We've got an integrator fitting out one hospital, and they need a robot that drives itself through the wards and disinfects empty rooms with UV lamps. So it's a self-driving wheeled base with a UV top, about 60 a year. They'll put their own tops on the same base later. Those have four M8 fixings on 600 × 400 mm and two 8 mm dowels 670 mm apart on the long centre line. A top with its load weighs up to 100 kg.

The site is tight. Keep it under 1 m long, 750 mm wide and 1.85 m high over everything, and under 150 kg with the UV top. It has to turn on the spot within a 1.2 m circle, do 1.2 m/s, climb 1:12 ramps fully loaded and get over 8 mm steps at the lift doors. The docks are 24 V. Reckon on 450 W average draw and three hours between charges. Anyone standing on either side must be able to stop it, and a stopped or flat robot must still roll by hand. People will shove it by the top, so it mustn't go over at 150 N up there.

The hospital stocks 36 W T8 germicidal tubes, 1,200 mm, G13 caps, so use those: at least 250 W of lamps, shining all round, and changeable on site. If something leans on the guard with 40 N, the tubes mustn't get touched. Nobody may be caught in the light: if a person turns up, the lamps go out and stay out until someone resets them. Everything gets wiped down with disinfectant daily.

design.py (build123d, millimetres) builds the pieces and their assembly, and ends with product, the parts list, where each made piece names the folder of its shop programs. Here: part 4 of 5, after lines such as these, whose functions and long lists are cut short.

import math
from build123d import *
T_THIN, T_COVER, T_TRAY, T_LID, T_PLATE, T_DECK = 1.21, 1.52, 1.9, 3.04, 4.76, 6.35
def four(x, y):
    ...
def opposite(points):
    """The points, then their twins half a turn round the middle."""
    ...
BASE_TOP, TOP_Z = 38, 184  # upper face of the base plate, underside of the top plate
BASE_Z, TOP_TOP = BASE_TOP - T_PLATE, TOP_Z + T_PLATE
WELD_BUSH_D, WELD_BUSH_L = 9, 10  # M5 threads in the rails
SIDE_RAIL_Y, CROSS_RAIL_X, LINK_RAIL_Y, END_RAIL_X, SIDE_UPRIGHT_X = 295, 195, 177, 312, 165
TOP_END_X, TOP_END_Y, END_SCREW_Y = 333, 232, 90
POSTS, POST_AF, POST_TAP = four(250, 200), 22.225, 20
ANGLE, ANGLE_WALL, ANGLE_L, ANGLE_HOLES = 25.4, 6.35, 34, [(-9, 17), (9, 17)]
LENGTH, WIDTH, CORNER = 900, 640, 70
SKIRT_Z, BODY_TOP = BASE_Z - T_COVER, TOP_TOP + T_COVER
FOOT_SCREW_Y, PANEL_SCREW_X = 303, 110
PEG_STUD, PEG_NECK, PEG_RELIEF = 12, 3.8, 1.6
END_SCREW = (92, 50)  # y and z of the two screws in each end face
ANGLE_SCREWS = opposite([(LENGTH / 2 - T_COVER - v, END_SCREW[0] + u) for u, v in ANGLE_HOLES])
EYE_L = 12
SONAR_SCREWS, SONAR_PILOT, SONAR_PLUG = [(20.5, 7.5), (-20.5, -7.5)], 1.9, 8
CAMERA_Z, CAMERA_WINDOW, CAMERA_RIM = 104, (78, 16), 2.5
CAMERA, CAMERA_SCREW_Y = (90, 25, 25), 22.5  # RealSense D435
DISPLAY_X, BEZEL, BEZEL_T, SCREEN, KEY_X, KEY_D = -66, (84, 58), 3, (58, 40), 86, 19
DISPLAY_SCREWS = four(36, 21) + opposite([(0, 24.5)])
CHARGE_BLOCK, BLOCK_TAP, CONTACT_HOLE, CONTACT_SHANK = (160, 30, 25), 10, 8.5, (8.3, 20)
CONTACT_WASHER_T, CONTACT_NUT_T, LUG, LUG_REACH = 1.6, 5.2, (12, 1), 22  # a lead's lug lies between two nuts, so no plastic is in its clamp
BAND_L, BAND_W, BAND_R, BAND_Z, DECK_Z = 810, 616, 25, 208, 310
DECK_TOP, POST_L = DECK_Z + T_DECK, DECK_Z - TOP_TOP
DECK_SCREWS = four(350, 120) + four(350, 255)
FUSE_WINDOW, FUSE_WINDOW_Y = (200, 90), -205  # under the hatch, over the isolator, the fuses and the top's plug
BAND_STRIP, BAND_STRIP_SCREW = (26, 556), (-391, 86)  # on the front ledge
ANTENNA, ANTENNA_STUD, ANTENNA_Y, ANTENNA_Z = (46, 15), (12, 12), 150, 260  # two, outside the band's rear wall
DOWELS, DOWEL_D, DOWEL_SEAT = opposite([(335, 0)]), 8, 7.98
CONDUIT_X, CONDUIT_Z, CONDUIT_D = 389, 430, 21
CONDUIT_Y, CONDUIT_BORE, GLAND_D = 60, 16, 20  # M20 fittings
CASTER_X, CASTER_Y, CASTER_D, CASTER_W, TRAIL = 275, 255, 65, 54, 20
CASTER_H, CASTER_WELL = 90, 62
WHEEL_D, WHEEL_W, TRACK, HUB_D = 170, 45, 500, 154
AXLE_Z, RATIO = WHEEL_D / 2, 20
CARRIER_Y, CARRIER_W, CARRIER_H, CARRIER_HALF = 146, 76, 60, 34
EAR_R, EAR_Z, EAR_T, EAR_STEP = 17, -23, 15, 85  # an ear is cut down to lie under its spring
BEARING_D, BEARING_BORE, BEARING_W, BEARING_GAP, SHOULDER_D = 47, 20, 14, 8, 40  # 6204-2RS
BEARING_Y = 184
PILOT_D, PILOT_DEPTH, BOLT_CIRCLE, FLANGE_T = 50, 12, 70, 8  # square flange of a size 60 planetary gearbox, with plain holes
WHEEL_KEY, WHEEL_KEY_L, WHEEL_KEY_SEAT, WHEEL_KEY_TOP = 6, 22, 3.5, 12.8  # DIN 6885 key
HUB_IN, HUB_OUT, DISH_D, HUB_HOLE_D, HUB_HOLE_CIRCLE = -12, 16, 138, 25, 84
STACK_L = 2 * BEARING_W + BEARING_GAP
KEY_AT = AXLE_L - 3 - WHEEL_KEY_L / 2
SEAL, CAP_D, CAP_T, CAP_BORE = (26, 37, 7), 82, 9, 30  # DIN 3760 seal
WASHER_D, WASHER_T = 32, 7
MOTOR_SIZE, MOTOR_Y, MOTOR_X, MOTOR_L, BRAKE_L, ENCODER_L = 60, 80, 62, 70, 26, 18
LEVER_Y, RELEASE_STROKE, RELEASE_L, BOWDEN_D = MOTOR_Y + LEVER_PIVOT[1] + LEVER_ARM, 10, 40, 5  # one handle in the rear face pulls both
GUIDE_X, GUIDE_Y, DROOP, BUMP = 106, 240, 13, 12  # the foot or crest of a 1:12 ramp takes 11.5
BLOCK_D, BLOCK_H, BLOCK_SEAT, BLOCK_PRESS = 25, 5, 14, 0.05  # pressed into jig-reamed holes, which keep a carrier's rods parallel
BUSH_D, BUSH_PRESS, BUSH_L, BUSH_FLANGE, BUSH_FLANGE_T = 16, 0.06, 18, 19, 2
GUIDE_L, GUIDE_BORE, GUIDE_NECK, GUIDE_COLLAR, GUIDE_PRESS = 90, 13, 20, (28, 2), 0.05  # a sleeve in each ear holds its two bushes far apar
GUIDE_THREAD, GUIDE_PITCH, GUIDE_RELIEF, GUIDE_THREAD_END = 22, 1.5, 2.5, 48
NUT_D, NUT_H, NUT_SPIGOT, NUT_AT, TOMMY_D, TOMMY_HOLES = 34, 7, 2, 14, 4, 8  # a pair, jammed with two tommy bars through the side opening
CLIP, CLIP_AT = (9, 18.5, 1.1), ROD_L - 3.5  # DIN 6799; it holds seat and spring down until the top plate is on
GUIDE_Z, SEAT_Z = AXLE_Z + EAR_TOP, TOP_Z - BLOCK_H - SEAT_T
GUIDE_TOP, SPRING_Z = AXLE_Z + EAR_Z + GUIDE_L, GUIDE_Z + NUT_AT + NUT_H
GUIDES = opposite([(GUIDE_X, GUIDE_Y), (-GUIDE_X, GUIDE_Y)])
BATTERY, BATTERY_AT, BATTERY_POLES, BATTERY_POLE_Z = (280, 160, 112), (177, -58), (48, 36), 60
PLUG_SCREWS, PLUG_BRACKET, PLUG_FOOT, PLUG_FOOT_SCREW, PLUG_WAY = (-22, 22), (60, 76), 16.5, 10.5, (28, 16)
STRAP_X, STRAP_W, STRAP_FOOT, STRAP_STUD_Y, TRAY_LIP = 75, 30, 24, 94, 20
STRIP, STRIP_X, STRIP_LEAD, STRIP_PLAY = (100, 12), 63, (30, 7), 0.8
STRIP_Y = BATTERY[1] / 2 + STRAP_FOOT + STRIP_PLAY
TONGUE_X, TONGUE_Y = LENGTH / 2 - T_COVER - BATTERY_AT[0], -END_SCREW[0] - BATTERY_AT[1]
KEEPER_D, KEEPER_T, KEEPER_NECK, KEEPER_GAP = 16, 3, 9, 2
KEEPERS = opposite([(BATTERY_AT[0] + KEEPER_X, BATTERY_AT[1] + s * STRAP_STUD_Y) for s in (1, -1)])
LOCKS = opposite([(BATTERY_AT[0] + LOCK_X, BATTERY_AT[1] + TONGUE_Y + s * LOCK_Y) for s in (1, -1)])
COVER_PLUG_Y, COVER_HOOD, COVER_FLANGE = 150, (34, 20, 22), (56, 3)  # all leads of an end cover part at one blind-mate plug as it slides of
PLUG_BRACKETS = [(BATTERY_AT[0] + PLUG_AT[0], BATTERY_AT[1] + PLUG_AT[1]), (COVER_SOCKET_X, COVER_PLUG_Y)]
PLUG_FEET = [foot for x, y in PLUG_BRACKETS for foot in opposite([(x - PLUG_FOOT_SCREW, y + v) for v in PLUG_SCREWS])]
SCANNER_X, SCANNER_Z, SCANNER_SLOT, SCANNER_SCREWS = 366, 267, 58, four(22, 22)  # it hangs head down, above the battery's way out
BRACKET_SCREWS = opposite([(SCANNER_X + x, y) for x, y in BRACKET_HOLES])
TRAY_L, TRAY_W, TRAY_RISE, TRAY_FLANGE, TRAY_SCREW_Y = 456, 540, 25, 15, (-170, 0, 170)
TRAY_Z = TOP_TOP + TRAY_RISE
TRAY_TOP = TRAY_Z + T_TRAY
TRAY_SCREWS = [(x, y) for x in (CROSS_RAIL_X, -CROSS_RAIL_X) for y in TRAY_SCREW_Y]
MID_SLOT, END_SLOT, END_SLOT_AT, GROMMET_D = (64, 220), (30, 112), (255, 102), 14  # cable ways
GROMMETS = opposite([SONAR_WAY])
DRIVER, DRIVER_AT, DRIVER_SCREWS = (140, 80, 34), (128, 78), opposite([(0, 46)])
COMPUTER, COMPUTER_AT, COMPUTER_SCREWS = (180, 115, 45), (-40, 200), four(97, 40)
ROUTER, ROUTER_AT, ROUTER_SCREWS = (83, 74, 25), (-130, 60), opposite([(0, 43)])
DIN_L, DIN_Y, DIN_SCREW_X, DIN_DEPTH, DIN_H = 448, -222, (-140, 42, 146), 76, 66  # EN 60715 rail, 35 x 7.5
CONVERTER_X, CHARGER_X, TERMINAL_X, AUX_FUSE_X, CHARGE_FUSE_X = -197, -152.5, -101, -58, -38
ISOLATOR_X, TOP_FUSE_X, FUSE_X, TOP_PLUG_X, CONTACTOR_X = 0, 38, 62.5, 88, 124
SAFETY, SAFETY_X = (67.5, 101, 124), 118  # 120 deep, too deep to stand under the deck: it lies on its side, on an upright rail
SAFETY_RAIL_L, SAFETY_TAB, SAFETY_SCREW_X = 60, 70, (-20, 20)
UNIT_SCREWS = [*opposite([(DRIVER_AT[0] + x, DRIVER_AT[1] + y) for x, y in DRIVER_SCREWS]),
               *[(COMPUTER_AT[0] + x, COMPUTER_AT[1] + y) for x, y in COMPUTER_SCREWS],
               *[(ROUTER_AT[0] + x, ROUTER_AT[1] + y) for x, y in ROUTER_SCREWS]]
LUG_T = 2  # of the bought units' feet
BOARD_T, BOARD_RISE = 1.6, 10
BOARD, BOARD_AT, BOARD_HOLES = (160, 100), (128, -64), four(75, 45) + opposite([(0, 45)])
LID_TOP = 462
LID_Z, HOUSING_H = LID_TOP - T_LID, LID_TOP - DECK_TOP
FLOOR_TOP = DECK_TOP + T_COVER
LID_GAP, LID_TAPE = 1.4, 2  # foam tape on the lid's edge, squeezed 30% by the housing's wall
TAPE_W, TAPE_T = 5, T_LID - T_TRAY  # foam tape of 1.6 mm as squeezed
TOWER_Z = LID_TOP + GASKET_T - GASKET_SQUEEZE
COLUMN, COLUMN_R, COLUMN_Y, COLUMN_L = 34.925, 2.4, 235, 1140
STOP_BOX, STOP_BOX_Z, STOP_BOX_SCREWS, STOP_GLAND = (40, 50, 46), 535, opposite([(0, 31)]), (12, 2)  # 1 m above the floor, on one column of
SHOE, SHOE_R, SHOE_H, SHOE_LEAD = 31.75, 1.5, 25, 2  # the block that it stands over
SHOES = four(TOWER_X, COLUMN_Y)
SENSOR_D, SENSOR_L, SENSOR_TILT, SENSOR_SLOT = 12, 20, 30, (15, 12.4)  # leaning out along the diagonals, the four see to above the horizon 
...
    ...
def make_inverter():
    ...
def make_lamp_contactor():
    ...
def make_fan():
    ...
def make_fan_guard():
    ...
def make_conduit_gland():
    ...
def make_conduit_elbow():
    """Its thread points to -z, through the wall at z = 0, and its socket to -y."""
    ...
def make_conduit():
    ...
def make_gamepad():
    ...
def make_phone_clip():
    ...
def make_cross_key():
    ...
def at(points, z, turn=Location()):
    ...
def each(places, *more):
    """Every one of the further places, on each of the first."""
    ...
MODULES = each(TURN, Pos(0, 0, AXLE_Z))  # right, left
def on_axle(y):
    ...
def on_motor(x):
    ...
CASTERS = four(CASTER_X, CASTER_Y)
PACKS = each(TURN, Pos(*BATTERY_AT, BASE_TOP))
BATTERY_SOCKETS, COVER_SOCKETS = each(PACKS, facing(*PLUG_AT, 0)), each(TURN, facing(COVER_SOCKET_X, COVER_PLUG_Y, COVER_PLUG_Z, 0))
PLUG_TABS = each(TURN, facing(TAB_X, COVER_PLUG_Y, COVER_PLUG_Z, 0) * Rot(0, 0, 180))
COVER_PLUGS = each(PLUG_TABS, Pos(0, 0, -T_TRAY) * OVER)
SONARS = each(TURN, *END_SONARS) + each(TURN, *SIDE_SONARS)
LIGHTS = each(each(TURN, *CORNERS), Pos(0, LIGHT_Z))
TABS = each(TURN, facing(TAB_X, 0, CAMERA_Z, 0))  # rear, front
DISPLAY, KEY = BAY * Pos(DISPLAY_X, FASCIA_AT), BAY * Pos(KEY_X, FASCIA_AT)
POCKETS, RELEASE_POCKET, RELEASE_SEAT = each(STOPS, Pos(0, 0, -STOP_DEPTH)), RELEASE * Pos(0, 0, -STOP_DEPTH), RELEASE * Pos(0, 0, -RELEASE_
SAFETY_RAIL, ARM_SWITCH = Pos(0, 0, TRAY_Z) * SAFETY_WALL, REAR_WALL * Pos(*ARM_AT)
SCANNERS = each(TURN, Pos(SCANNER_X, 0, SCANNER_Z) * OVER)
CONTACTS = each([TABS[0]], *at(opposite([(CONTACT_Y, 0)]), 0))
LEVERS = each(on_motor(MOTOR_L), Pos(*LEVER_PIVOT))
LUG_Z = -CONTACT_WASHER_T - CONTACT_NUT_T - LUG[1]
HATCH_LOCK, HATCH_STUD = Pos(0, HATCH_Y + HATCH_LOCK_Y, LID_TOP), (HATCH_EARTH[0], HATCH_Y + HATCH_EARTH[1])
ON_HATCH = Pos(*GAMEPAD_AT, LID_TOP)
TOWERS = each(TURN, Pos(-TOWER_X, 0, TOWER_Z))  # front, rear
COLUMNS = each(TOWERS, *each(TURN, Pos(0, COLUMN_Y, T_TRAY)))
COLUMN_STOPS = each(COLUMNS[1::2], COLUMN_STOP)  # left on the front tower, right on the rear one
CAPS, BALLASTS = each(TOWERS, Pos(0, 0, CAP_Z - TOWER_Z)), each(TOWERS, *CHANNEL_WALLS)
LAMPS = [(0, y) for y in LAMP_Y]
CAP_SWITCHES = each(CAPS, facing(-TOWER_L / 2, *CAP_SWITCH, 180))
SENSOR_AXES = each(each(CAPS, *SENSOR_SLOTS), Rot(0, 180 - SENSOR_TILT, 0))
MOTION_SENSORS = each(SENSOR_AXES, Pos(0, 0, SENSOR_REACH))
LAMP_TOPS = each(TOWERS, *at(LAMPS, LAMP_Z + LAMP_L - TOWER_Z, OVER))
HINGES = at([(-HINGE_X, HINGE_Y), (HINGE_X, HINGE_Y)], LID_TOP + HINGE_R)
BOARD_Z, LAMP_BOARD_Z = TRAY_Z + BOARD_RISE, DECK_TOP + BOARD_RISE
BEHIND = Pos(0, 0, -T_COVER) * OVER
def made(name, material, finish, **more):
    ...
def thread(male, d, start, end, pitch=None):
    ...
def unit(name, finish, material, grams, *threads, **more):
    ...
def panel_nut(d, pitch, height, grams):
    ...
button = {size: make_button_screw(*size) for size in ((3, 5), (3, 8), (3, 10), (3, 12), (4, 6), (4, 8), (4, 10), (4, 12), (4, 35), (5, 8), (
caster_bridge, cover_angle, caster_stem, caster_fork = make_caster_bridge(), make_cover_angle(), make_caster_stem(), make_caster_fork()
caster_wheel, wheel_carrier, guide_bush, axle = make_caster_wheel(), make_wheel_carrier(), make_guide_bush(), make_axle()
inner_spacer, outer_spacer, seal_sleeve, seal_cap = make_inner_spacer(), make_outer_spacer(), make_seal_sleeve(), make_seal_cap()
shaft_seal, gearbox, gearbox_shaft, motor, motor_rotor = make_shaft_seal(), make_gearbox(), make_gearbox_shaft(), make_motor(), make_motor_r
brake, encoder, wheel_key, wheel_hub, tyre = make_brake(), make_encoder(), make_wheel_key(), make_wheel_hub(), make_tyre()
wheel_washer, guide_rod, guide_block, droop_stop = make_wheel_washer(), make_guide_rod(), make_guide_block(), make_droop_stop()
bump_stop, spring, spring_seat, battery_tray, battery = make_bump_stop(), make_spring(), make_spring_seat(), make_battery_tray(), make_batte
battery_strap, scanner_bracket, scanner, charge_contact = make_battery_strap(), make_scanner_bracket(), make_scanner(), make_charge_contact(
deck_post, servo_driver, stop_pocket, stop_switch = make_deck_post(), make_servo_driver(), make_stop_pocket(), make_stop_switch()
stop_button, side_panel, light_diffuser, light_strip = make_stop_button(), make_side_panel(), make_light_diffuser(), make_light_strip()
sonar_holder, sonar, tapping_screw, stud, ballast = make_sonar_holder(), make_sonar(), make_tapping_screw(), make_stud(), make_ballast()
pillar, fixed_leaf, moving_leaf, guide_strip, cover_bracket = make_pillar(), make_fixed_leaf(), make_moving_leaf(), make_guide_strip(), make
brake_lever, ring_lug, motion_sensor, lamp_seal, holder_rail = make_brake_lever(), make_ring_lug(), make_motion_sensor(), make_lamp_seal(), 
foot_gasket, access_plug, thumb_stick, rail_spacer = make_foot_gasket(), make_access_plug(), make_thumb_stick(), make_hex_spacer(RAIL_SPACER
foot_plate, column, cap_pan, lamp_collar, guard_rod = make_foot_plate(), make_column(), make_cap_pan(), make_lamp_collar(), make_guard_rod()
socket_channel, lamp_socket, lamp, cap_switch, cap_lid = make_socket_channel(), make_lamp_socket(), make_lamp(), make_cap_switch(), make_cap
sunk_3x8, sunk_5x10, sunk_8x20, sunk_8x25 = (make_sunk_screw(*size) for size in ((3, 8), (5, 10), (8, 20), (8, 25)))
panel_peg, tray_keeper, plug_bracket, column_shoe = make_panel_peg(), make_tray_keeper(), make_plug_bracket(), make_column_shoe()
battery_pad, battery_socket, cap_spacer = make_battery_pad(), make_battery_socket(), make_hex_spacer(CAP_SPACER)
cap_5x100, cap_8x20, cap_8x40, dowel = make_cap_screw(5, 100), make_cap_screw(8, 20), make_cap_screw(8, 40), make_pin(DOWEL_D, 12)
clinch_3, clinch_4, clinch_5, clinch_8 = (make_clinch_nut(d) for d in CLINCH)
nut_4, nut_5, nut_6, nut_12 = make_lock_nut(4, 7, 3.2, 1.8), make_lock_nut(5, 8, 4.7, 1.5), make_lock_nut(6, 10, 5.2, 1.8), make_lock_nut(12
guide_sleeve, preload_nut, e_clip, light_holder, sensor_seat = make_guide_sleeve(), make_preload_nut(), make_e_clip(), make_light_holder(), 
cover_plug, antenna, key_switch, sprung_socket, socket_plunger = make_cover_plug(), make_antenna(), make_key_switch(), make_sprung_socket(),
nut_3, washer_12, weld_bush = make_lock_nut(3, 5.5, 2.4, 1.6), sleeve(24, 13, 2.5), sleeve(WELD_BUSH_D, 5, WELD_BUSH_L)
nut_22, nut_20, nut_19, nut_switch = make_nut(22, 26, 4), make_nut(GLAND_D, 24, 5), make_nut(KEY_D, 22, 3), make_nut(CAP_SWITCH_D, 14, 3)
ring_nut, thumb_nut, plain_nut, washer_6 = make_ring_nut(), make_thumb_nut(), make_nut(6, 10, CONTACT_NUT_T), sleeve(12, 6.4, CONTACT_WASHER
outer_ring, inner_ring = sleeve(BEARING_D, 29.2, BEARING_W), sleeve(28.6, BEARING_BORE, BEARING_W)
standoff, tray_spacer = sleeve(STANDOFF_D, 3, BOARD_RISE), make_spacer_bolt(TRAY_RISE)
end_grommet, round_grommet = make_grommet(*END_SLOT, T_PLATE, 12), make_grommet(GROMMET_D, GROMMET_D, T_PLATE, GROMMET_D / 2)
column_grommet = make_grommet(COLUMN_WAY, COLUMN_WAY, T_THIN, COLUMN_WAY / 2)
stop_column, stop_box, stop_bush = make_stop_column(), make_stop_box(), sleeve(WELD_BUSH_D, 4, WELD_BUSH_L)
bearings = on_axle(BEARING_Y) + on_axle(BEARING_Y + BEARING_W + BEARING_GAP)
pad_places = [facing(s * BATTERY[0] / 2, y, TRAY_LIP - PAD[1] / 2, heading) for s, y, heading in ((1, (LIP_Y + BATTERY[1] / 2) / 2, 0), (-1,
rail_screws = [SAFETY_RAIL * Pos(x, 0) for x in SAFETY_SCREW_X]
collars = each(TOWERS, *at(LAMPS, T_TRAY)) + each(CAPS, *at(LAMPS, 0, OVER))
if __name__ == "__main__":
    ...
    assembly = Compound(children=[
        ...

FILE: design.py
        *[p * guide_strip for p in each(PACKS, Pos(STRIP_X, STRIP_Y), Pos(STRIP_X, -STRIP_Y, T_PLATE) * OVER)],  # Guide strip
        RELEASE_SEAT * make_release_bracket(),  # Release bracket-1
        *[p * cover_angle for p in each(TURN, Pos(LENGTH / 2 - T_COVER, END_SCREW[0], BASE_TOP) * Rot(0, 0, 90))],  # Cover angle
        *[p * button[4, 12] for p in at(ANGLE_SCREWS, BASE_TOP + ANGLE_WALL)],  # Angle screw
        *[p * caster_stem for p in at(CASTERS, CASTER_H)],  # Caster stem
        *[p * caster_fork for p in at(CASTERS, CASTER_H)],  # Caster fork
        *[p * caster_wheel for p in each(at(CASTERS, CASTER_D / 2), Pos(-TRAIL, 6.6) * Rot(-90, 0, 0), Pos(-TRAIL, -6.6) * Rot(90, 0, 0))],  # Caster wheel
        *[p * washer_12 for p in at(CASTERS, CASTER_H + T_PLATE)],  # Caster washer
        *[p * nut_12 for p in at(CASTERS, CASTER_H + T_PLATE + 2.5)],  # Caster nut

        *[p * wheel_carrier for p in each(MODULES, Pos(0, CARRIER_Y, 0))],  # Wheel carrier
        *[p * guide_sleeve for p in at(GUIDES, GUIDE_Z)],  # Guide sleeve
        *[p * guide_bush for p in at(GUIDES, GUIDE_TOP) + at(GUIDES, AXLE_Z + EAR_Z, OVER)],  # Guide bush
        *[p * outer_ring for p in bearings],  # Bearing outer ring
        *[p * inner_ring for p in bearings],  # Bearing inner ring
        *[p * axle for p in on_axle(BEARING_Y)],  # Axle
        *[p * inner_spacer for p in on_axle(BEARING_Y + BEARING_W)],  # Inner spacer
        *[p * outer_spacer for p in on_axle(BEARING_Y + BEARING_W)],  # Outer spacer
        *[p * seal_sleeve for p in on_axle(BEARING_Y + STACK_L)],  # Seal sleeve
        *[p * seal_cap for p in on_axle(CARRIER_Y + CARRIER_W)],  # Seal cap
        *[p * shaft_seal for p in on_axle(CARRIER_Y + CARRIER_W + CAP_T - SEAL[2])],  # Shaft seal
        *[p * cap_5x100 for p in each(on_axle(CARRIER_Y + CARRIER_W), *at(flange_bolts(), CAP_T))],  # Gearbox screw
        *[p * nut_5 for p in each(on_axle(CARRIER_Y), *at(flange_bolts(), -FLANGE_T, OVER))],  # Gearbox nut
        *[p * gearbox for p in on_axle(CARRIER_Y)],  # Gearbox
        *[p * gearbox_shaft for p in on_axle(CARRIER_Y)],  # Gearbox shaft
        *[p * motor for p in on_motor(0)],  # Motor
        *[p * motor_rotor for p in on_motor(0)],  # Motor rotor
        *[p * brake for p in on_motor(MOTOR_L)],  # Brake
        *[p * brake_lever for p in LEVERS],  # Brake lever
        *[p * encoder for p in on_motor(MOTOR_L + BRAKE_L)],  # Encoder
        *[p * wheel_key for p in each(on_axle(BEARING_Y), Pos(BEARING_BORE / 2 - WHEEL_KEY_SEAT, 0, KEY_AT) * Rot(0, 90, 0))],  # Wheel key
        *[p * wheel_hub for p in on_axle(TRACK / 2)],  # Wheel hub
        *[p * tyre for p in on_axle(TRACK / 2)],  # Tyre
        *[p * wheel_washer for p in on_axle(TRACK / 2 + HUB_OUT)],  # Wheel washer
        *[p * sunk_8x25 for p in on_axle(TRACK / 2 + HUB_OUT + WASHER_T)],  # Wheel screw
        *[p * guide_rod for p in at(GUIDES, BASE_TOP + BLOCK_H)],  # Guide rod
        *[p * guide_block for p in at(GUIDES, BASE_TOP) + at(GUIDES, TOP_Z, OVER)],  # Guide block
        *[p * droop_stop for p in at(GUIDES, BASE_TOP + BLOCK_H)],  # Droop stop
        *[p * bump_stop for p in at(GUIDES, GUIDE_TOP + BUSH_FLANGE_T + BUMP)],  # Bump stop
        *[p * spring for p in at(GUIDES, SPRING_Z)],  # Spring
        *[p * spring_seat for p in at(GUIDES, SEAT_Z)],  # Spring seat
        *[p * e_clip for p in at(GUIDES, BASE_TOP + BLOCK_H + CLIP_AT)],  # Seat clip
        *[p * preload_nut for p in at(GUIDES, GUIDE_Z + NUT_AT, OVER) + at(GUIDES, GUIDE_Z + NUT_AT)],  # Preload nut
        *[p * button[6, 16] for p in at(GUIDES, BASE_Z, OVER) + at(GUIDES, TOP_TOP)],  # Rod screw

        *[p * battery_tray for p in PACKS],  # Battery tray
        *[p * battery for p in each(PACKS, Pos(0, 0, T_COVER))],  # Battery
        *[p * battery_strap for p in each(PACKS, *at(opposite([(STRAP_X, 0)]), T_COVER))],  # Battery strap
        *[p * battery_pad for p in each(PACKS, *at(opposite([(STRAP_X, 0)]), T_COVER + BATTERY[2], Rot(0, 0, 90)), *pad_places)],  # Battery pad
        *[p * clinch_5 for p in each(PACKS, facing(TONGUE_X - T_COVER, TONGUE_Y, END_SCREW[1] - BASE_TOP, 180))],  # Tongue nut
        *[p * stud for p in each(PACKS, *at(four(STRAP_X, STRAP_STUD_Y), 0))],  # Strap stud
        *[p * nut_4 for p in each(PACKS, *at(four(STRAP_X, STRAP_STUD_Y), 2 * T_COVER))],  # Strap nut
        *[p * tray_keeper for p in at(KEEPERS, BASE_TOP)],  # Tray keeper
        *[p * button[4, 10] for p in at(KEEPERS, BASE_TOP + KEEPER_GAP + KEEPER_T)],  # Keeper screw
        *[p * button[4, 6] for p in at(LOCKS, BASE_TOP + T_COVER)],  # Lock screw
        *[p * plug_bracket for place in PLUG_BRACKETS for p in each(TURN, Pos(*place, BASE_TOP))],  # Plug bracket
        *[p * battery_socket for p in BATTERY_SOCKETS],  # Battery socket
        *[p * battery_socket for p in COVER_SOCKETS],  # Cover socket
        *[p * button[4, 10] for p in each(BATTERY_SOCKETS + COVER_SOCKETS, *at([(y, 0) for y in PLUG_SCREWS], -T_TRAY, OVER))],  # Plug screw
        *[p * button[4, 6] for p in at(PLUG_FEET, BASE_TOP + T_TRAY)],  # Plug bracket screw
        *[p * scanner_bracket for p in each(TURN, Pos(SCANNER_X, 0, TOP_TOP))],  # Scanner bracket
        *[p * button[4, 12] for p in at(BRACKET_SCREWS, TOP_TOP + T_LID)],  # Bracket screw
        *[p * clinch_4 for p in at(BRACKET_SCREWS, TOP_Z, OVER)],  # Bracket nut
        *[p * scanner for p in SCANNERS],  # Scanner
        *[p * button[3, 8] for p in each(SCANNERS, *at(SCANNER_SCREWS, -T_LID, OVER))],  # Scanner screw
        *[p * cover_bracket for p in TABS + PLUG_TABS],  # Cover bracket
        *[p * cover_plug for p in COVER_PLUGS],  # Cover plug
        *[p * button[3, 10] for p in each(COVER_PLUGS, *at(opposite([(CAMERA_SCREW_Y, 0)]), COVER_FLANGE[1]))],  # Cover plug screw
        *[p * nut_3 for p in each(PLUG_TABS, *at(opposite([(CAMERA_SCREW_Y, 0)]), 0))],  # Cover plug nut
        TABS[1] * make_depth_camera(),  # Depth camera-1
        *[TABS[1] * p * button[3, 5] for p in at(opposite([(CAMERA_SCREW_Y, 0)]), -T_TRAY, OVER)],  # Camera screw
        TABS[0] * make_charge_block(),  # Charge block-1
        *[TABS[0] * p * button[3, 10] for p in at(opposite([(CAMERA_SCREW_Y, 0)]), -T_TRAY, OVER)],  # Block screw
        *[p * charge_contact for p in each(CONTACTS, Pos(0, 0, CHARGE_BLOCK[2]))],  # Charge contact
        *[p * washer_6 for p in each(CONTACTS, OVER)],  # Contact washer
        *[p * plain_nut for p in each(CONTACTS, Pos(0, 0, -CONTACT_WASHER_T) * OVER)],  # Contact nut
        *[p * ring_lug for p in each(CONTACTS, Pos(0, 0, LUG_Z))],  # Ring lug
        *[p * nut_6 for p in each(CONTACTS, Pos(0, 0, LUG_Z) * OVER)],  # Lug nut

        Pos(0, 0, TOP_Z) * make_top_plate(),  # Top plate-1
        *[p * deck_post for p in at(POSTS, TOP_TOP)],  # Deck post
        *[p * cap_8x20 for p in at(POSTS, TOP_Z, OVER)],  # Post screw
        *[p * button[5, 10] for p in at(four(END_RAIL_X, END_SCREW_Y), TOP_TOP)],  # Top plate screw
        *[p * panel_peg for p in at(four(PANEL_SCREW_X, SIDE_RAIL_Y), TOP_TOP)],  # Panel peg
        *[p * tray_spacer for p in at(TRAY_SCREWS, TOP_TOP)],  # Tray spacer
        Pos(0, 0, TOP_Z) * make_grommet(*MID_SLOT, T_PLATE, 12),  # Middle grommet-1
        *[p * end_grommet for p in at(opposite([END_SLOT_AT]), TOP_Z)],  # End grommet
        *[p * round_grommet for p in at(GROMMETS, TOP_Z)],  # Round grommet
        Pos(0, 0, TRAY_Z) * make_electronics_tray(),  # Electronics tray-1
        Pos(0, 0, TRAY_Z) * make_grommet(*MID_SLOT, T_TRAY, 12),  # Tray grommet-1
        *[p * button[5, 10] for p in at(TRAY_SCREWS, TRAY_TOP)],  # Tray screw
        *[p * clinch_4 for p in at(UNIT_SCREWS + [(x, DIN_Y) for x in DIN_SCREW_X], TRAY_Z, OVER) + each(rail_screws, Pos(0, 0, -T_TRAY) * OVER)],  # Tray nut
        *[p * button[4, 8] for p in at(UNIT_SCREWS, TRAY_TOP + LUG_T) + at([(x, DIN_Y) for x in DIN_SCREW_X], TRAY_TOP + 1) + each(rail_screws, Pos(0, 0, 1))],  # Unit screw
        *[p * servo_driver for p in each(TURN, Pos(*DRIVER_AT, TRAY_TOP))],  # Servo driver
        Pos(*COMPUTER_AT, TRAY_TOP) * make_computer(),  # Computer-1
        Pos(*ROUTER_AT, TRAY_TOP) * make_router(),  # Router-1
        Pos(0, DIN_Y, TRAY_TOP) * make_din_rail(DIN_L, DIN_SCREW_X),  # DIN rail-1
        Pos(TERMINAL_X, DIN_Y, TRAY_TOP) * make_din_unit(64),  # Terminal block-1
        Pos(FUSE_X, DIN_Y, TRAY_TOP) * make_din_unit(27),  # Main fuse-1
        Pos(CONTACTOR_X, DIN_Y, TRAY_TOP) * make_din_unit(45),  # Contactor-1
        SAFETY_RAIL * make_din_rail(SAFETY_RAIL_L, SAFETY_SCREW_X),  # Safety rail-1
        SAFETY_RAIL * make_din_unit(*SAFETY),  # Safety relay-1
        Pos(CHARGER_X, DIN_Y, TRAY_TOP) * make_din_unit(35),  # Charge diode-1
        Pos(ISOLATOR_X, DIN_Y, TRAY_TOP) * make_isolator(),  # Isolator-1
        Pos(TOP_PLUG_X, DIN_Y, TRAY_TOP) * make_din_unit(22),  # Top plug-1
        Pos(AUX_FUSE_X, DIN_Y, TRAY_TOP) * make_din_unit(18),  # Control fuse-1
        Pos(TOP_FUSE_X, DIN_Y, TRAY_TOP) * make_din_unit(18),  # Top fuse-1
        Pos(CHARGE_FUSE_X, DIN_Y, TRAY_TOP) * make_din_unit(18),  # Charge fuse-1
        Pos(CONVERTER_X, DIN_Y, TRAY_TOP) * make_din_unit(50),  # Converter-1
        Pos(*BOARD_AT, BOARD_Z) * make_control_board(),  # Control board-1
        *[p * standoff for p in each([Pos(*BOARD_AT)], *at(BOARD_HOLES, TRAY_Z)) + each([Pos(*LAMP_BOARD_AT)], *at(LAMP_BOARD_HOLES, DECK_TOP))],  # Board standoff
        *[p * button[3, 8] for p in each([Pos(*BOARD_AT, BOARD_Z)], *at(BOARD_HOLES, BOARD_T)) + each([Pos(*LAMP_BOARD_AT, LAMP_BOARD_Z)], *at(LAMP_BOARD_HOLES, BOARD_T))],  # Board screw

        TURN[1] * make_front_skirt(),  # Front skirt-1
        TURN[1] * Pos(0, 0, TOP_TOP) * make_front_top(),  # Front top-1
        BAY * make_control_bay(),  # Control bay-1
        BAY * make_fascia(),  # Fascia-1
        TURN[1] * END_FACE * Pos(0, CAMERA_Z) * make_camera_rim(),  # Camera rim-1
        DISPLAY * Pos(0, 0, T_THIN) * make_display_bezel(),  # Display bezel-1
        DISPLAY * Pos(0, 0, -T_COVER) * make_display(),  # Display-1
        *[DISPLAY * p * button[3, 12] for p in at(DISPLAY_SCREWS, T_THIN + BEZEL_T)],  # Display screw
        KEY * Pos(0, 0, T_THIN) * key_switch,  # Key switch-1
        KEY * BEHIND * nut_19,  # Key switch nut-1
        TURN[0] * make_rear_skirt(),  # Rear skirt-1
        Pos(0, 0, TOP_TOP) * make_rear_top(),  # Rear top-1
        *[p * stop_pocket for p in POCKETS],  # Stop pocket
        RELEASE_POCKET * make_release_pocket(),  # Release pocket-1
        *[p * stop_switch for p in POCKETS],  # Stop switch
        *[p * stop_button for p in POCKETS],  # Stop button
        *[p * nut_22 for p in each(POCKETS, BEHIND)],  # Stop nut
        RELEASE_SEAT * make_release_barrel(),  # Release barrel-1
        RELEASE_SEAT * make_release_handle(),  # Release handle-1
        CHARGE_SOCKET * make_charge_socket(),  # Charge socket-1
        *[p * nut_22 for p in (RELEASE_SEAT * Pos(0, 0, -T_PLATE) * OVER, CHARGE_SOCKET * BEHIND)],  # Panel nut
        *[p * side_panel for p in TURN],  # Side panel
        *[p * light_diffuser for p in LIGHTS],  # Light diffuser
        *[p * light_holder for p in LIGHTS],  # Light holder
        *[p * light_strip for p in LIGHTS],  # Light strip
        *[p * sonar_holder for p in each(SONARS, Pos(0, 0, -EYE_L))],  # Sonar holder
        *[p * sonar for p in SONARS[:10]],  # Sonar
        *[p * sonar for p in SONARS[10:]],  # Side sonar
        *[p * tapping_screw for p in each(SONARS, *at(SONAR_SCREWS, -EYE_L - BOARD_T, OVER))],  # Sonar screw
        *[p * button[5, 8] for p in each(TURN, *[END_FACE * Pos(s * END_SCREW[0], END_SCREW[1]) for s in (1, -1)])],  # End screw
        *[p * button[4, 6] for p in at(four(PANEL_SCREW_X, FOOT_SCREW_Y), SKIRT_Z, OVER)],  # Foot screw
        Pos(0, 0, BAND_Z) * make_band(),  # Band-1
        Pos(0, 0, DECK_Z - T_COVER) * make_band_ring(),  # Band ring-1
        *[p * clinch_5 for p in at([*DECK_SCREWS, BAND_STRIP_SCREW], DECK_Z - T_COVER, OVER)],  # Ring nut
        Pos(BAND_STRIP_SCREW[0], 0, DECK_Z) * make_band_strip(),  # Band strip-1
        Pos(*BAND_STRIP_SCREW, DECK_Z + T_COVER) * button[5, 8],  # Strip screw-1
        *[p * antenna for p in ANTENNAS],  # Antenna
        *[p * nut_switch for p in each(ANTENNAS, BEHIND)],  # Antenna nut
        Pos(0, 0, DECK_Z) * make_deck(),  # Deck-1
        *[p * clinch_8 for p in at(PILLARS + SHOES, DECK_Z, OVER)],  # Deck nut
        *[p * sunk_5x10 for p in at(DECK_SCREWS, DECK_TOP)],  # Band screw
        *[p * sunk_8x20 for p in at(POSTS, DECK_TOP)],  # Deck screw
        *[p * dowel for p in at(DOWELS, DECK_Z)],  # Dowel
        Pos(CONDUIT_X, CONDUIT_Y, DECK_Z) * make_conduit_gland(),  # Conduit gland-1
        Pos(CONDUIT_X, CONDUIT_Y, DECK_Z + 6) * make_conduit(),  # Conduit-1
        REAR_WALL * Pos(CONDUIT_Y, CONDUIT_Z) * make_conduit_elbow(),  # Conduit elbow-1
        *[p * nut_20 for p in (Pos(CONDUIT_X, CONDUIT_Y, DECK_Z) * BEHIND * Rot(0, 0, 90), REAR_WALL * Pos(CONDUIT_Y, CONDUIT_Z) * BEHIND)],  # Conduit nut

        Pos(0, 0, DECK_TOP) * make_housing(),  # Housing-1
        *[p * stud for p in at(STUDS, DECK_TOP)],  # Stud
        *[p * nut_4 for p in at(UNIT_STUDS, FLOOR_TOP + LUG_T) + at([EARTH_STUD], FLOOR_TOP)],  # Stud nut
        Pos(0, FUSE_WINDOW_Y, FLOOR_TOP) * make_tape(panel(*[v + 4 * TAPE_W for v in FUSE_WINDOW], 10), panel(*[v + 2 * TAPE_W for v in FUSE_WINDOW], 5), TAPE_T),  # Cover seal-1
        Pos(0, FUSE_WINDOW_Y, FLOOR_TOP + TAPE_T) * make_fuse_cover(),  # Fuse cover-1
        *[p * thumb_nut for p in at(FUSE_STUDS, FLOOR_TOP + TAPE_T + T_LID)],  # Thumb nut
        Pos(0, INVERTER_Y, FLOOR_TOP) * make_inverter(),  # Inverter-1
        Pos(*LAMP_CONTACTOR_AT, FLOOR_TOP) * make_lamp_contactor(),  # Lamp contactor-1
        ARM_SWITCH * key_switch,  # Arm switch-1
        ARM_SWITCH * BEHIND * nut_19,  # Arm switch nut-1
        Pos(*LAMP_BOARD_AT, LAMP_BOARD_Z) * make_lamp_board(),  # Lamp board-1

        REAR_WALL * Pos(*FAN_AT) * BEHIND * make_fan(),  # Fan-1
        REAR_WALL * Pos(*FAN_AT, -FAN_T) * BEHIND * make_fan_guard(),  # Fan guard-1
        *[REAR_WALL * Pos(*FAN_AT) * p * button[4, 35] for p in at(four(FAN_SCREW, FAN_SCREW), 0)],  # Fan screw
        *[REAR_WALL * Pos(*FAN_AT) * p * nut_4 for p in at(four(FAN_SCREW, FAN_SCREW), -T_COVER - FAN_T - FAN_GUARD_T, OVER)],  # Fan nut
        *[p * pillar for p in at(PILLARS, FLOOR_TOP)],  # Pillar
        *[p * column_shoe for p in at(SHOES, FLOOR_TOP)],  # Column shoe
        *[p * cap_8x40 for p in at(SHOES, FLOOR_TOP + SHOE_H)],  # Shoe screw
        Pos(0, 0, LID_Z) * make_lid(),  # Lid-1
        Pos(0, 0, LID_Z) * make_tape(lid_outline(LID_TAPE), lid_outline(), T_LID),  # Lid seal-1
        Pos(0, HATCH_Y, LID_Z - T_LID) * make_hatch_ledge(),  # Hatch ledge-1
        Pos(0, HATCH_Y, LID_Z) * make_tape(panel(*[v - 1 for v in HATCH], 2), panel(*[v - 1 - 2 * TAPE_W for v in HATCH]), TAPE_T),  # Hatch seal-1
        *[p * sunk_3x8 for p in at(LEDGE_SCREWS, LID_TOP)],  # Ledge screw
        *[p * clinch_3 for p in at(LEDGE_SCREWS, LID_Z - T_LID, OVER)],  # Ledge nut
        Pos(0, HATCH_Y, LID_TOP - T_TRAY) * make_hatch(),  # Hatch-1
        HATCH_LOCK * make_lock_barrel(),  # Lock barrel-1
        HATCH_LOCK * make_lock_plug(),  # Lock plug-1
        HATCH_LOCK * Pos(0, 0, -T_TRAY) * OVER * nut_19,  # Barrel nut-1
        HATCH_LOCK * make_lock_cam(),  # Lock cam-1
        HATCH_LOCK * Pos(0, 0, -HATCH_LOCK_L - 0.1 - CAM_T) * OVER * button[5, 8],  # Cam screw-1
        *[p * fixed_leaf for p in HINGES],  # Fixed leaf
        *[p * moving_leaf for p in HINGES],  # Moving leaf
        *[p * sunk_3x8 for p in at(hinge_screws(-1) + hinge_screws(1), LID_TOP + 2)],  # Hinge screw
        *[p * clinch_3 for p in at(hinge_screws(-1), LID_Z, OVER) + at(hinge_screws(1), LID_TOP - T_TRAY, OVER)],  # Hinge nut
        ON_HATCH * make_gamepad(),  # Gamepad-1
        ON_HATCH * make_phone_clip(),  # Phone clip-1
        *[ON_HATCH * p * thumb_stick for p in at(STICKS, GAMEPAD_H)],  # Thumb stick
        ON_HATCH * Pos(*CROSS_KEY_AT, GAMEPAD_H) * make_cross_key(),  # Cross key-1
        *[p * foot_gasket for p in each(TOWERS, Pos(0, 0, LID_TOP - TOWER_Z))],  # Foot gasket
        *[p * foot_plate for p in TOWERS],  # Foot plate
        *[p * button[6, 16] for p in at(PILLARS, TOWER_Z + T_TRAY)],  # Tower screw
        *[p * access_plug for p in each(TOWERS, *at(TOWER_ACCESS, 0))],  # Access plug
        *[p * column for p in COLUMNS[::2]],  # Column
        *[p * stop_column for p in COLUMNS[1::2]],  # Stop column
        *[p * stop_bush for p in each(COLUMN_STOPS, *at(STOP_BOX_SCREWS, -WELD_BUSH_L))],  # Stop bush
        *[p * stop_box for p in COLUMN_STOPS],  # Stop box
        *[p * stop_button for p in each(COLUMN_STOPS, Pos(0, 0, STOP_BOX[2] - 8))],  # Stop head
        *[p * button[4, 8] for p in each(COLUMN_STOPS, *at(STOP_BOX_SCREWS, LUG_T))],  # Stop box screw
        *[p * cap_pan for p in CAPS],  # Cap pan
        *[p * column_grommet for p in each(COLUMNS, COLUMN_DOOR * Pos(0, 0, -T_THIN))],  # Column grommet
        *[p * column_grommet for p in each(CAPS, *at(opposite([(0, COLUMN_Y)]), 0))],  # Cap grommet
        *[p * lamp_collar for p in collars],  # Lamp collar
        *[p * lamp_seal for p in each(collars, Pos(0, 0, COLLAR_L - LAMP_SEAL[2]))],  # Lamp seal
        *[p * ring_nut for p in each(TOWERS, *at(LAMPS, 0, OVER)) + each(CAPS, *at(LAMPS, T_THIN))],  # Collar nut
        *[p * guard_rod for p in each(TOWERS, *at(GUARDS, T_TRAY))],  # Guard rod
        *[p * button[5, 12] for p in each(TOWERS, *at(GUARDS, -T_COVER, OVER)) + each(CAPS, *at(GUARDS, T_THIN))],  # Guard screw
        *[p * socket_channel for p in TOWERS],  # Socket channel
        *[p * ballast for p in BALLASTS],  # Lamp ballast
        *[p * stud for p in each(BALLASTS, *at(opposite([(BALLAST_STUD, 0)]), -T_COVER))],  # Ballast stud
        *[p * nut_4 for p in each(BALLASTS, *at(opposite([(BALLAST_STUD, 0)]), LUG_T))],  # Ballast nut
        *[p * stud for p in each(TOWERS, Pos(0, 0, T_COVER - CHANNEL_DEPTH) * OVER) + at([EARTH_STUD, HATCH_STUD], LID_TOP, OVER)],  # Earth stud
        *[p * nut_4 for p in each(TOWERS, Pos(0, 0, -CHANNEL_DEPTH) * OVER) + at([EARTH_STUD], LID_Z, OVER) + at([HATCH_STUD], LID_TOP - T_TRAY, OVER)],  # Earth nut
        *[p * lamp_socket for p in each(TOWERS, *at(LAMPS, LAMP_Z - TOWER_Z))],  # Lamp socket
        *[p * sprung_socket for p in LAMP_TOPS],  # Sprung socket
        *[p * socket_plunger for p in LAMP_TOPS],  # Socket plunger
        *[p * button[4, 10] for p in each(TOWERS, *at(LAMPS, -CHANNEL_DEPTH, OVER)) + each(CAPS, *at(LAMPS, T_THIN + RAIL_SPACER + T_LID))],  # Socket screw
        *[p * holder_rail for p in each(CAPS, Pos(0, 0, T_THIN + RAIL_SPACER))],  # Holder rail
        *[p * rail_spacer for p in each(CAPS, *at(RAIL_SCREWS, T_THIN))],  # Rail spacer
        *[p * button[4, 10] for p in each(CAPS, *at(RAIL_SCREWS, 0, OVER)) + each(CAPS, *at(RAIL_SCREWS, T_THIN + RAIL_SPACER + T_LID))],  # Rail screw
        *[p * motion_sensor for p in MOTION_SENSORS],  # Motion sensor
        *[p * sensor_seat for p in each(SENSOR_AXES, Pos(0, 0, SENSOR_REACH) * OVER, Pos(0, 0, -SENSOR_REACH) * Rot(0, 0, 180))],  # Sensor seat
        *[p * nut_switch for p in each(SENSOR_AXES, Pos(0, 0, -SENSOR_REACH) * OVER)],  # Sensor nut
        *[p * lamp for p in each(TOWERS, *at(LAMPS, LAMP_Z - TOWER_Z))],  # Lamp
        *[p * cap_switch for p in CAP_SWITCHES],  # Cap switch
        *[p * nut_switch for p in each(CAP_SWITCHES, Pos(0, 0, -T_THIN) * OVER)],  # Cap switch nut
        *[p * cap_lid for p in each(CAPS, Pos(0, 0, CAP_H))],  # Cap lid
        *[p * stud for p in each(CAPS, *at(CAP_SCREWS, CAP_H + T_THIN, OVER))],  # Cap stud
        *[p * cap_spacer for p in each(CAPS, *at(CAP_SCREWS, T_THIN))],  # Cap spacer
        *[p * button[4, 8] for p in each(CAPS, *at(CAP_SCREWS, 0, OVER))],  # Cap screw
    ])

    BLUE, FRAME, WHITE, SLATE = "#222c5e paint", "dark grey paint", "#d3dbdb paint", "#55544f paint"
    S235, DC01, TURNED, AL, AL_SHEET, STAINLESS = "mild steel S235", "steel DC01", "free-cutting steel 11SMnPb30", "aluminium 6061-T6", "aluminium 5052-H32", "stainless steel 304"
    GEARMOTOR = "right-angle planetary gearbox 20:1 with brushless servo motor 24 V 200 W 3000 rpm, spring brake 1.3 N m with hand release, and 2500-line encoder"
    CASTER, STOP, HINGE = "twin-wheel swivel castor 65 mm, 80 kg, M12 stem", "emergency stop switch 22 mm, latching, 2 NC 24 V 2 A", "stainless butt hinge 50 x 32"
    SONAR, GAMEPAD, CONDUIT = "ultrasonic range sensor 5 V, twin eye, RS-485", "wireless gamepad with phone clip", "NW17 conduit"
    WHEEL, HANDLE = "drive wheel 170 x 45, 250 kg, polyurethane cast and bonded on aluminium, bore 20 with keyway", "twist-lock pull handle M22 for two Bowden cables, with signal contact 24 V"
    LOCK, SPRUNG = "sealed key cam lock 19 mm, quarter turn", "G13 spring-loaded plunger lamp holder 250 V 2 A, 8 mm stroke, 15 N"
    COVER_CONNECTOR = "of a shielded blind-mate drawer connector, 3 poles of 20 A and 22 for signals and USB"
    BOXED_STOP = "emergency stop switch in a sealed die-cast box 40 x 50 x 46, latching, 2 NC 24 V 2 A"
    DIN_UNITS = ("Isolator", "Top fuse", "Main fuse", "Top plug", "Contactor", "Charge fuse", "Control fuse", "Terminal block", "Charge diode", "Converter")
    GAMEPAD_PARTS = ["Gamepad-1", "Phone clip-1", "Thumb stick-1", "Thumb stick-2", "Cross key-1"]
    SIDES = ((1, "right", 1), (2, "left", -1))
    FRONT, REAR = (-1, 0, 0), (1, 0, 0)

    product = {
        "name": "Hospital service robot base with UV disinfection top",
        "yearly": 60,
        "pieces": {
            **made("Base plate", S235, FRAME), **made("Upright", S235, FRAME), **made("Side rail", S235, FRAME), **made("Cross rail", S235, FRAME),
            **made("End rail", S235, FRAME), **made("Link rail", S235, FRAME), **made("Caster bridge", S235, FRAME), **made("Guide strip", S235, FRAME),
            **made("Release bracket", S235, FRAME), **made("Cover angle", S235, "zinc steel"),
            **made("Top plate", AL, "aluminium"), **made("Deck post", TURNED, "zinc steel"),
            **made("Panel peg", TURNED, "zinc steel", threads=[thread(True, 5, (0, 0, -PEG_RELIEF), (0, 0, -PEG_STUD))]),
            **made("Tray keeper", TURNED, "zinc steel"), **made("Plug bracket", S235, "zinc steel"), **made("Column shoe", AL, "aluminium"),
            **made("Wheel carrier", AL, "aluminium"), **made("Axle", "alloy steel 42CrMo4", "blackened steel"), **made("Inner spacer", TURNED, "blackened steel"),
            **made("Outer spacer", AL, "aluminium"), **made("Seal sleeve", "stainless steel 303", "stainless steel"), **made("Seal cap", AL, "aluminium"),
            **made("Wheel washer", TURNED, "zinc steel"),
            **made("Guide rod", "alloy steel 42CrMo4", "steel"), **made("Guide block", AL, "aluminium"), **made("Guide bush", "phosphor bronze", "bronze"),
            **made("Guide sleeve", TURNED, "blackened steel", threads=[thread(True, GUIDE_THREAD, (0, 0, GUIDE_COLLAR[1] + GUIDE_RELIEF), (0, 0, GUIDE_THREAD_END), GUIDE_PITCH)]),
            **made("Preload nut", AL, "aluminium", threads=[thread(False, GUIDE_THREAD, (0, 0, 0), (0, 0, NUT_H + NUT_SPIGOT), GUIDE_PITCH)]),
            **made("Spring seat", TURNED, "zinc steel"), **made("Spring", "spring steel", "blackened steel"),
            **made("Droop stop", "rubber NBR", "black rubber"), **made("Bump stop", "rubber NBR", "black rubber"),
            **made("Battery tray", "galvanised steel DX51D", "zinc steel"), **made("Battery strap", "galvanised steel DX51D", "zinc steel"),
            **made("Scanner bracket", AL_SHEET, "aluminium"), **made("Charge block", "acetal (POM)", "black plastic"), **made("Charge contact", "brass C360", "nickel"),
            **made("Electronics tray", AL_SHEET, "aluminium"), **made("Control board", "FR4", "green"), **made("Lamp board", "FR4", "green"),
            **made("Front skirt", DC01, BLUE), **made("Front top", DC01, BLUE), **made("Control bay", DC01, BLUE), **made("Rear skirt", DC01, BLUE),
            **made("Rear top", DC01, BLUE), **made("Stop pocket", DC01, BLUE), **made("Side panel", DC01, BLUE), **made("Band", DC01, BLUE), **made("Band ring", DC01, BLUE),
            **made("Release pocket", DC01, BLUE), **made("Band strip", DC01, BLUE),
            **made("Cover bracket", DC01, BLUE), **made("Camera rim", AL_SHEET, "aluminium"), **made("Fascia", AL_SHEET, "aluminium"), **made("Display bezel", "acrylic", "black plastic"),
            **made("Light diffuser", "acrylic", "#9af0b0 plastic"), **made("Light holder", "PETG", "white plastic"), **made("Sonar holder", "PETG", "black plastic"),
            **made("Housing", AL_SHEET, WHITE), **made("Lid", AL, SLATE), **made("Hatch", AL, SLATE), **made("Hatch ledge", AL, "aluminium"),
            **made("Fuse cover", AL, "aluminium"), **made("Foot gasket", "rubber EPDM", "black rubber"), **made("Holder rail", AL, "aluminium"),
            **made("Pillar", TURNED, "zinc steel", threads=[thread(True, 8, (0, 0, -PILLAR_RELIEF), (0, 0, -PILLAR_STUD))]),
            **made("Foot plate", STAINLESS, "stainless steel"), **made("Column", STAINLESS, "stainless steel"), **made("Stop column", STAINLESS, "stainless steel"), **made("Cap pan", STAINLESS, "stainless steel"),
            **made("Cap lid", AL_SHEET, "aluminium"), **made("Guard rod", AL, "aluminium"), **made("Socket channel", AL_SHEET, "aluminium"), **made("Sensor seat", AL, "aluminium"),
            **made("Lamp collar", "brass C360", "brass", threads=[thread(True, COLLAR_THREAD, (0, 0, -COLLAR_PILOT - COLLAR_RELIEF), (0, 0, -COLLAR_SPIGOT), COLLAR_PITCH)]),
            **made("Deck", AL, "aluminium"),

            "Wheel hub": unit(WHEEL, "aluminium", AL, 1330), "Tyre": unit(WHEEL, "#b3302c plastic", "TPU", 210),
            "Release barrel": unit(HANDLE, "black plastic", "zinc", 70, thread(True, 22, (0, 0, 0), (0, 0, 1 - RELEASE_L), 1)), "Release handle": unit(HANDLE, "#e8c21c plastic", "PA6", 10),
            "Gearbox": unit(GEARMOTOR, "aluminium", AL, 1150), "Brake lever": unit(GEARMOTOR, "zinc steel", S235, 20),
            "Gearbox shaft": unit(GEARMOTOR, "steel", "alloy steel 42CrMo4", 450), "Motor": unit(GEARMOTOR, "black paint", AL, 650),
            "Motor rotor": unit(GEARMOTOR, "steel", "steel C45", 300), "Brake": unit(GEARMOTOR, "dark grey paint", S235, 450), "Encoder": unit(GEARMOTOR, "black plastic", "PA6-GF30", 80),
            "Bearing outer ring": {"bought": "BEARING 6204"}, "Bearing inner ring": {"bought": "BEARING 6204"},
            "Shaft seal": unit("rotary shaft seal DIN 3760 26 x 37 x 7", "black rubber", "rubber NBR", 7), "Wheel key": unit("parallel key DIN 6885 A 6 x 6 x 22", "steel", "steel C45", 6),
            "Caster stem": unit(CASTER, "zinc steel", S235, 120, thread(True, 12, (0, 0, 2), (0, 0, 25))), "Caster fork": unit(CASTER, "zinc steel", S235, 230),
            "Caster wheel": unit(CASTER, "#2c333c plastic", "PA6", 70),
            "Battery": unit("LiFePO4 battery pack 25.6 V 30 Ah, 60 A, with fuse, protection board with charge limiter for parallel use, thermistor and blind-mate plug", "#27476e plastic", "ABS V0", 9000),
            "Battery socket": unit("floating blind-mate battery connector, two poles, 75 A", "grey plastic", "PC V0", 35, *[thread(False, 4, (y, 0, 0), (y, 0, 10)) for y in PLUG_SCREWS]),
            "Cover socket": unit(f"floating socket {COVER_CONNECTOR}", "black plastic", "PBT-GF30 V0", 35, *[thread(False, 4, (y, 0, 0), (y, 0, 10)) for y in PLUG_SCREWS]),
            "Cover plug": unit(f"plug {COVER_CONNECTOR}", "black plastic", "PBT-GF30 V0", 35),
            "Battery pad": unit("self-adhesive foam tape 15 x 3", "black rubber", "foam", 1),
            "Scanner": unit("safety laser scanner 270 deg 24 V 4 W, Ethernet, two safety outputs, inputs for 16 field sets", "black plastic", "PC", 250, *[thread(False, 3, (x, y, 0), (x, y, 8)) for x, y in SCANNER_SCREWS]),
            "Depth camera": unit("depth camera RealSense D435, USB 5 V", "#2a2a2c plastic", AL, 72, *[thread(False, 3, (x, y, 0), (x, y, 6)) for x, y in opposite([(CAMERA_SCREW_Y, 0)])]),
            "Sonar": unit(SONAR, "aluminium", AL, 10, inside="black plastic"), "Side sonar": unit(SONAR, "black plastic", AL, 10),
            "Light strip": unit("LED strip 24 V 2 W green, with adhesive back", "white plastic", "silicone", 8),
            "Display": unit("touch display 2.8 in 5 V, serial", "#3d4f5c plastic", "ABS", 45, *[thread(False, 3, (x, y, 0), (x, y, -7)) for x, y in DISPLAY_SCREWS]),
            "Key switch": unit("key switch 19 mm 24 V 5 A, off, on and spring-return reset", "black plastic", "zinc", 45, thread(True, KEY_D, (0, 0, 0), (0, 0, -27), 1)),
            "Stop switch": unit(STOP, "black plastic", "PA6-GF30", 35, thread(True, 22, (0, 0, 0), (0, 0, -33), 1)), "Stop button": unit(STOP, "#c8323c plastic", "PA6", 10),
            "Stop box": unit(BOXED_STOP, "#e8c21c paint", AL, 190), "Stop head": unit(BOXED_STOP, "#c8323c plastic", "PA6", 10),
            "Stop bush": unit("weld-in threaded bush M4, 9 x 10, stainless", "stainless steel", STAINLESS, 4, thread(False, 4, (0, 0, 0), (0, 0, WELD_BUSH_L))),
            "Servo driver": unit("brushless servo driver 24 V, 15 A rated, 35 A peak, CAN, safe torque off", "#3a3d42 paint", AL, 400),
            "Computer": unit("fanless computer 12 V 30 W", "black paint", AL, 1200), "Router": unit("Wi-Fi router 12 V 5 W, two RP-SMA antenna sockets", "aluminium", AL, 130),
            "Antenna": unit("bulkhead puck antenna 2.4 and 5 GHz, M12, with coaxial lead", "black plastic", "ASA", 45, thread(True, ANTENNA_STUD[0], (0, 0, 0), (0, 0, -ANTENNA_STUD[1]), 0.75)),
            "DIN rail": unit("DIN rail EN 60715 35 x 7.5", "zinc steel", DC01, 130), "Safety rail": unit(f"DIN rail EN 60715 35 x 7.5, {SAFETY_RAIL_L} long", "zinc steel", DC01, 18),
            "Terminal block": unit("two-pole terminal block 125 A, rail clip", "grey plastic", "PA6 V0", 180), "Main fuse": unit("fuse holder with 50 A fuse, rail clip", "white plastic", "PA6 V0", 110),
            "Contactor": unit("two-pole DC contactor 24 V 80 A, rail clip", "#444a52 plastic", "PA6 V0", 380),
            "Safety relay": unit("configurable safety relay 24 V with speed monitor, 67.5 x 101 x 120, rail clip", "#e8c21c plastic", "PA6 V0", 380),
            "Isolator": unit("battery switch-disconnector 63 A with a 40 A fuse for each of two packs, rail clip", "white plastic", "PA6 V0", 330),
            "Top plug": unit("pluggable terminal block, two poles of 32 A and eight for signals, rail clip", "green plastic", "PA6 V0", 70),
            "Charge socket": unit("charging socket M22, two poles, 30 V 20 A, with cap", "black plastic", "PA6 V0", 25, thread(True, 22, (0, 0, 0), (0, 0, -29), 1)),
            "Ring lug": unit("crimp ring terminal M6 for 4 mm2", "nickel", "copper", 3),
            "Charge diode": unit("ideal-diode module, two inputs, 30 V 20 A, with signal contact, rail clip", "grey plastic", "PA6 V0", 200), "Control fuse": unit("fuse holder with 5 A fuse and return link, rail clip", "white plastic", "PA6 V0", 60),
            "Top fuse": unit("fuse holder with 25 A fuse, rail clip", "white plastic", "PA6 V0", 60), "Charge fuse": unit("fuse holder with 20 A fuse, rail clip", "white plastic", "PA6 V0", 60),
            "Converter": unit("DC converter 24 V to 12 V 60 W, rail clip", "#35588c plastic", "PA6 V0", 220),
            "Conduit": unit(f"corrugated {CONDUIT}", "black plastic", "PA6", 7),
            "Conduit gland": unit(f"straight fitting M20 for {CONDUIT}", "black plastic", "PA6", 7, thread(True, GLAND_D, (0, 0, 0), (0, 0, -10), 1.5)),
            "Conduit elbow": unit(f"elbow fitting M20 for {CONDUIT}", "black plastic", "PA6", 14, thread(True, GLAND_D, (0, 0, 0), (0, 0, -10), 1.5)),
            "Inverter": unit("sine inverter 24 V to 110 V 500 W, fused, with remote input, output-on contact and two earthed ground-fault outlets", "#2f5f9e paint", AL, 1400),
            "Lamp contactor": unit("sealed DC contactor 24 V 50 A, 3 W coil, with mirror contact", "#444a52 plastic", "PA6 V0", 150),
            "Arm switch": unit("key switch 19 mm 24 V 1 A, spring return", "black plastic", "zinc", 45, thread(True, KEY_D, (0, 0, 0), (0, 0, -27), 1)),
            "Lamp ballast": unit("electronic lamp driver 110 V, 2 x 36 W T8", "white paint", DC01, 260),
            "Fan": unit("fan 80 x 25, 24 V 2 W", "black plastic", "PBT-GF30", 80),
            "Fan guard": unit("wire finger guard 80 mm", "chrome", S235, 18),
            "Motion sensor": unit("infrared motion sensor 24 V, M12, 160 deg, 8 m, UV-proof lens, 0.5 A contact held closed while powered and nobody moves", "#3a3a3c plastic", "PC", 8,
                                  thread(True, SENSOR_D, (0, 0, 0), (0, 0, 1 - SENSOR_L), 0.75)),
            "Lock barrel": unit(LOCK, "black paint", "zinc", 22, thread(True, KEY_D, (0, 0, 0), (0, 0, 1 - HATCH_LOCK_L), 1)),
            "Lock plug": unit(LOCK, "black paint", "zinc", 11, thread(False, 5, (0, 0, 0.1 - HATCH_LOCK_L - CAM_T), (0, 0, 10.1 - HATCH_LOCK_L - CAM_T))),
            "Lock cam": unit("cranked cam for a 7 mm lock square", "zinc steel", S235, 7),
            "Lamp seal": unit("wiper ring 26 x 33 x 4, silicone", "white rubber", "silicone", 1), "Access plug": unit("blanking grommet 20 x 2, silicone", "grey rubber", "silicone", 2),
            **{name: unit(f"self-adhesive EPDM foam tape {size}", "black rubber", "foam", grams) for name, size, grams in (("Lid seal", "3 x 2", 3), ("Hatch seal", "5 x 1.6", 2), ("Cover seal", "5 x 1.6", 1))},
            "Lamp": unit("germicidal UV-C tube lamp T8 G13 36 W", "clear", "glass", 160),
            "Lamp socket": unit("G13 push-on lamp holder 250 V 2 A", "white plastic", "PBT-GF30 V0", 12, thread(False, 4, (0, 0, -SOCKET_H), (0, 0, 9 - SOCKET_H))),
            "Sprung socket": unit(SPRUNG, "white plastic", "PBT-GF30 V0", 12, thread(False, 4, (0, 0, -SPRUNG_H), (0, 0, 8 - SPRUNG_H))), "Socket plunger": unit(SPRUNG, "white plastic", "PBT-GF30 V0", 7),
            "Cap switch": unit("latching push switch 12 mm 24 V 1 A", "#8c1c1c plastic", "PA6", 8, thread(True, CAP_SWITCH_D, (0, 0, 0), (0, 0, -17), 0.75)),
            "Fixed leaf": unit(HINGE, "stainless steel", STAINLESS, 17), "Moving leaf": unit(HINGE, "stainless steel", STAINLESS, 13),
            "Gamepad": unit(GAMEPAD, "white plastic", "ABS", 240), **{name: unit(GAMEPAD, "black plastic", "ABS", grams) for name, grams in (("Phone clip", 28), ("Thumb stick", 2), ("Cross key", 1))},
            **{name: unit(f"rubber edge grommet {size}", "black rubber", "rubber EPDM", grams) for name, size, grams in (
                ("Middle grommet", "220 x 64 x 5", 10), ("Tray grommet", "220 x 64 x 2", 6), ("End grommet", "112 x 30 x 5", 5), ("Round grommet", "14 x 5", 1), ("Column grommet", "22 x 1.2", 1), ("Cap grommet", "22 x 1.2", 1))},
            "Key switch nut": panel_nut(KEY_D, 1, 3, 3), "Stop nut": panel_nut(22, 1, 4, 6), "Panel nut": panel_nut(22, 1, 4, 6), "Conduit nut": panel_nut(GLAND_D, 1.5, 5, 7),
            "Barrel nut": panel_nut(KEY_D, 1, 3, 3), "Cap switch nut": panel_nut(CAP_SWITCH_D, 0.75, 3, 1.2), "Sensor nut": panel_nut(SENSOR_D, 0.75, 3, 1.2),
            "Arm switch nut": panel_nut(KEY_D, 1, 3, 3), "Antenna nut": panel_nut(ANTENNA_STUD[0], 0.75, 3, 1.2),
            "Collar nut": unit(f"knurled ring nut M{COLLAR_THREAD}x{COLLAR_PITCH}", "aluminium", AL, 11, thread(False, COLLAR_THREAD, (0, 0, 0), (0, 0, RING_NUT_H), COLLAR_PITCH)),
            "Tray spacer": unit("hexagon spacer M5x25, male-female", "zinc steel", TURNED, 10, thread(True, 5, (0, 0, 0), (0, 0, -10)), thread(False, 5, (0, 0, TRAY_RISE), (0, 0, TRAY_RISE - 11))),
            **{name: unit(f"hexagon spacer M4x{length}, female-female", "zinc steel", TURNED, grams, thread(False, 4, (0, 0, 0), (0, 0, 11)), thread(False, 4, (0, 0, length), (0, 0, length - 11)))
               for name, length, grams in (("Cap spacer", CAP_SPACER, 13), ("Rail spacer", RAIL_SPACER, 10))},
            "Weld bush": unit("weld-in threaded bush M5, 9 x 10", "steel", S235, 3.5, thread(False, 5, (0, 0, 0), (0, 0, WELD_BUSH_L))),
            "Deck nut": unit("self-clinching nut M8", "zinc steel", "steel C45", 4, thread(False, 8, (0, 0, -1.4), (0, 0, 5.5))),
            **{name: {"bought": size, "finish": "zinc steel"} for size, names in {
                "ISO7380 M3x5": ("Camera screw",), "ISO7380 M3x8": ("Board screw", "Scanner screw"), "ISO7380 M3x10": ("Block screw", "Cover plug screw"), "ISO7380 M3x12": ("Display screw",),
                "ISO7380 M4x6": ("Foot screw", "Lock screw", "Plug bracket screw"), "ISO7380 M4x8": ("Unit screw", "Cap screw", "Stop box screw"),
                "ISO7380 M4x10": ("Rail screw", "Socket screw", "Keeper screw", "Plug screw"), "ISO7380 M4x12": ("Angle screw", "Bracket screw"), "ISO7380 M4x35": ("Fan screw",),
                "ISO7380 M5x8": ("End screw", "Cam screw", "Strip screw"), "ISO7380 M5x10": ("Top plate screw", "Tray screw"), "ISO7380 M5x12": ("Guard screw",),
                "ISO7380 M6x16": ("Tower screw", "Rod screw"), "ISO4762 M5x100": ("Gearbox screw",), "ISO4762 M8x20": ("Post screw",), "ISO4762 M8x40": ("Shoe screw",),
                "ISO10642 M3x8": ("Hinge screw", "Ledge screw"), "ISO10642 M5x10": ("Band screw",), "ISO10642 M8x20": ("Deck screw",), "ISO10642 M8x25": ("Wheel screw",),
                "TAPPING 2.2x6.5": ("Sonar screw",), "ISO10511 M4": ("Stud nut", "Strap nut", "Earth nut", "Ballast nut", "Fan nut"), "ISO7040 M5": ("Gearbox nut",),
                "ISO7040 M6": ("Lug nut",), "ISO7040 M12": ("Caster nut",), "ISO4032 M6": ("Contact nut",), "ISO7089 M6": ("Contact washer",), "DIN466 M4": ("Thumb nut",),
                "ISO10511 M3": ("Cover plug nut",), "DIN6799 9": ("Seat clip",), "ISO7089 M12": ("Caster washer",), "ISO2338 8x12": ("Dowel",),
                "CLINCH M3": ("Hinge nut", "Ledge nut"), "CLINCH M4": ("Tray nut", "Bracket nut"), "CLINCH M5": ("Ring nut", "Tongue nut"),
                "STUD M4x10": ("Stud", "Strap stud", "Earth stud", "Cap stud", "Ballast stud"),
                "STANDOFF M3x10": ("Board standoff",)}.items() for name in names},
        },
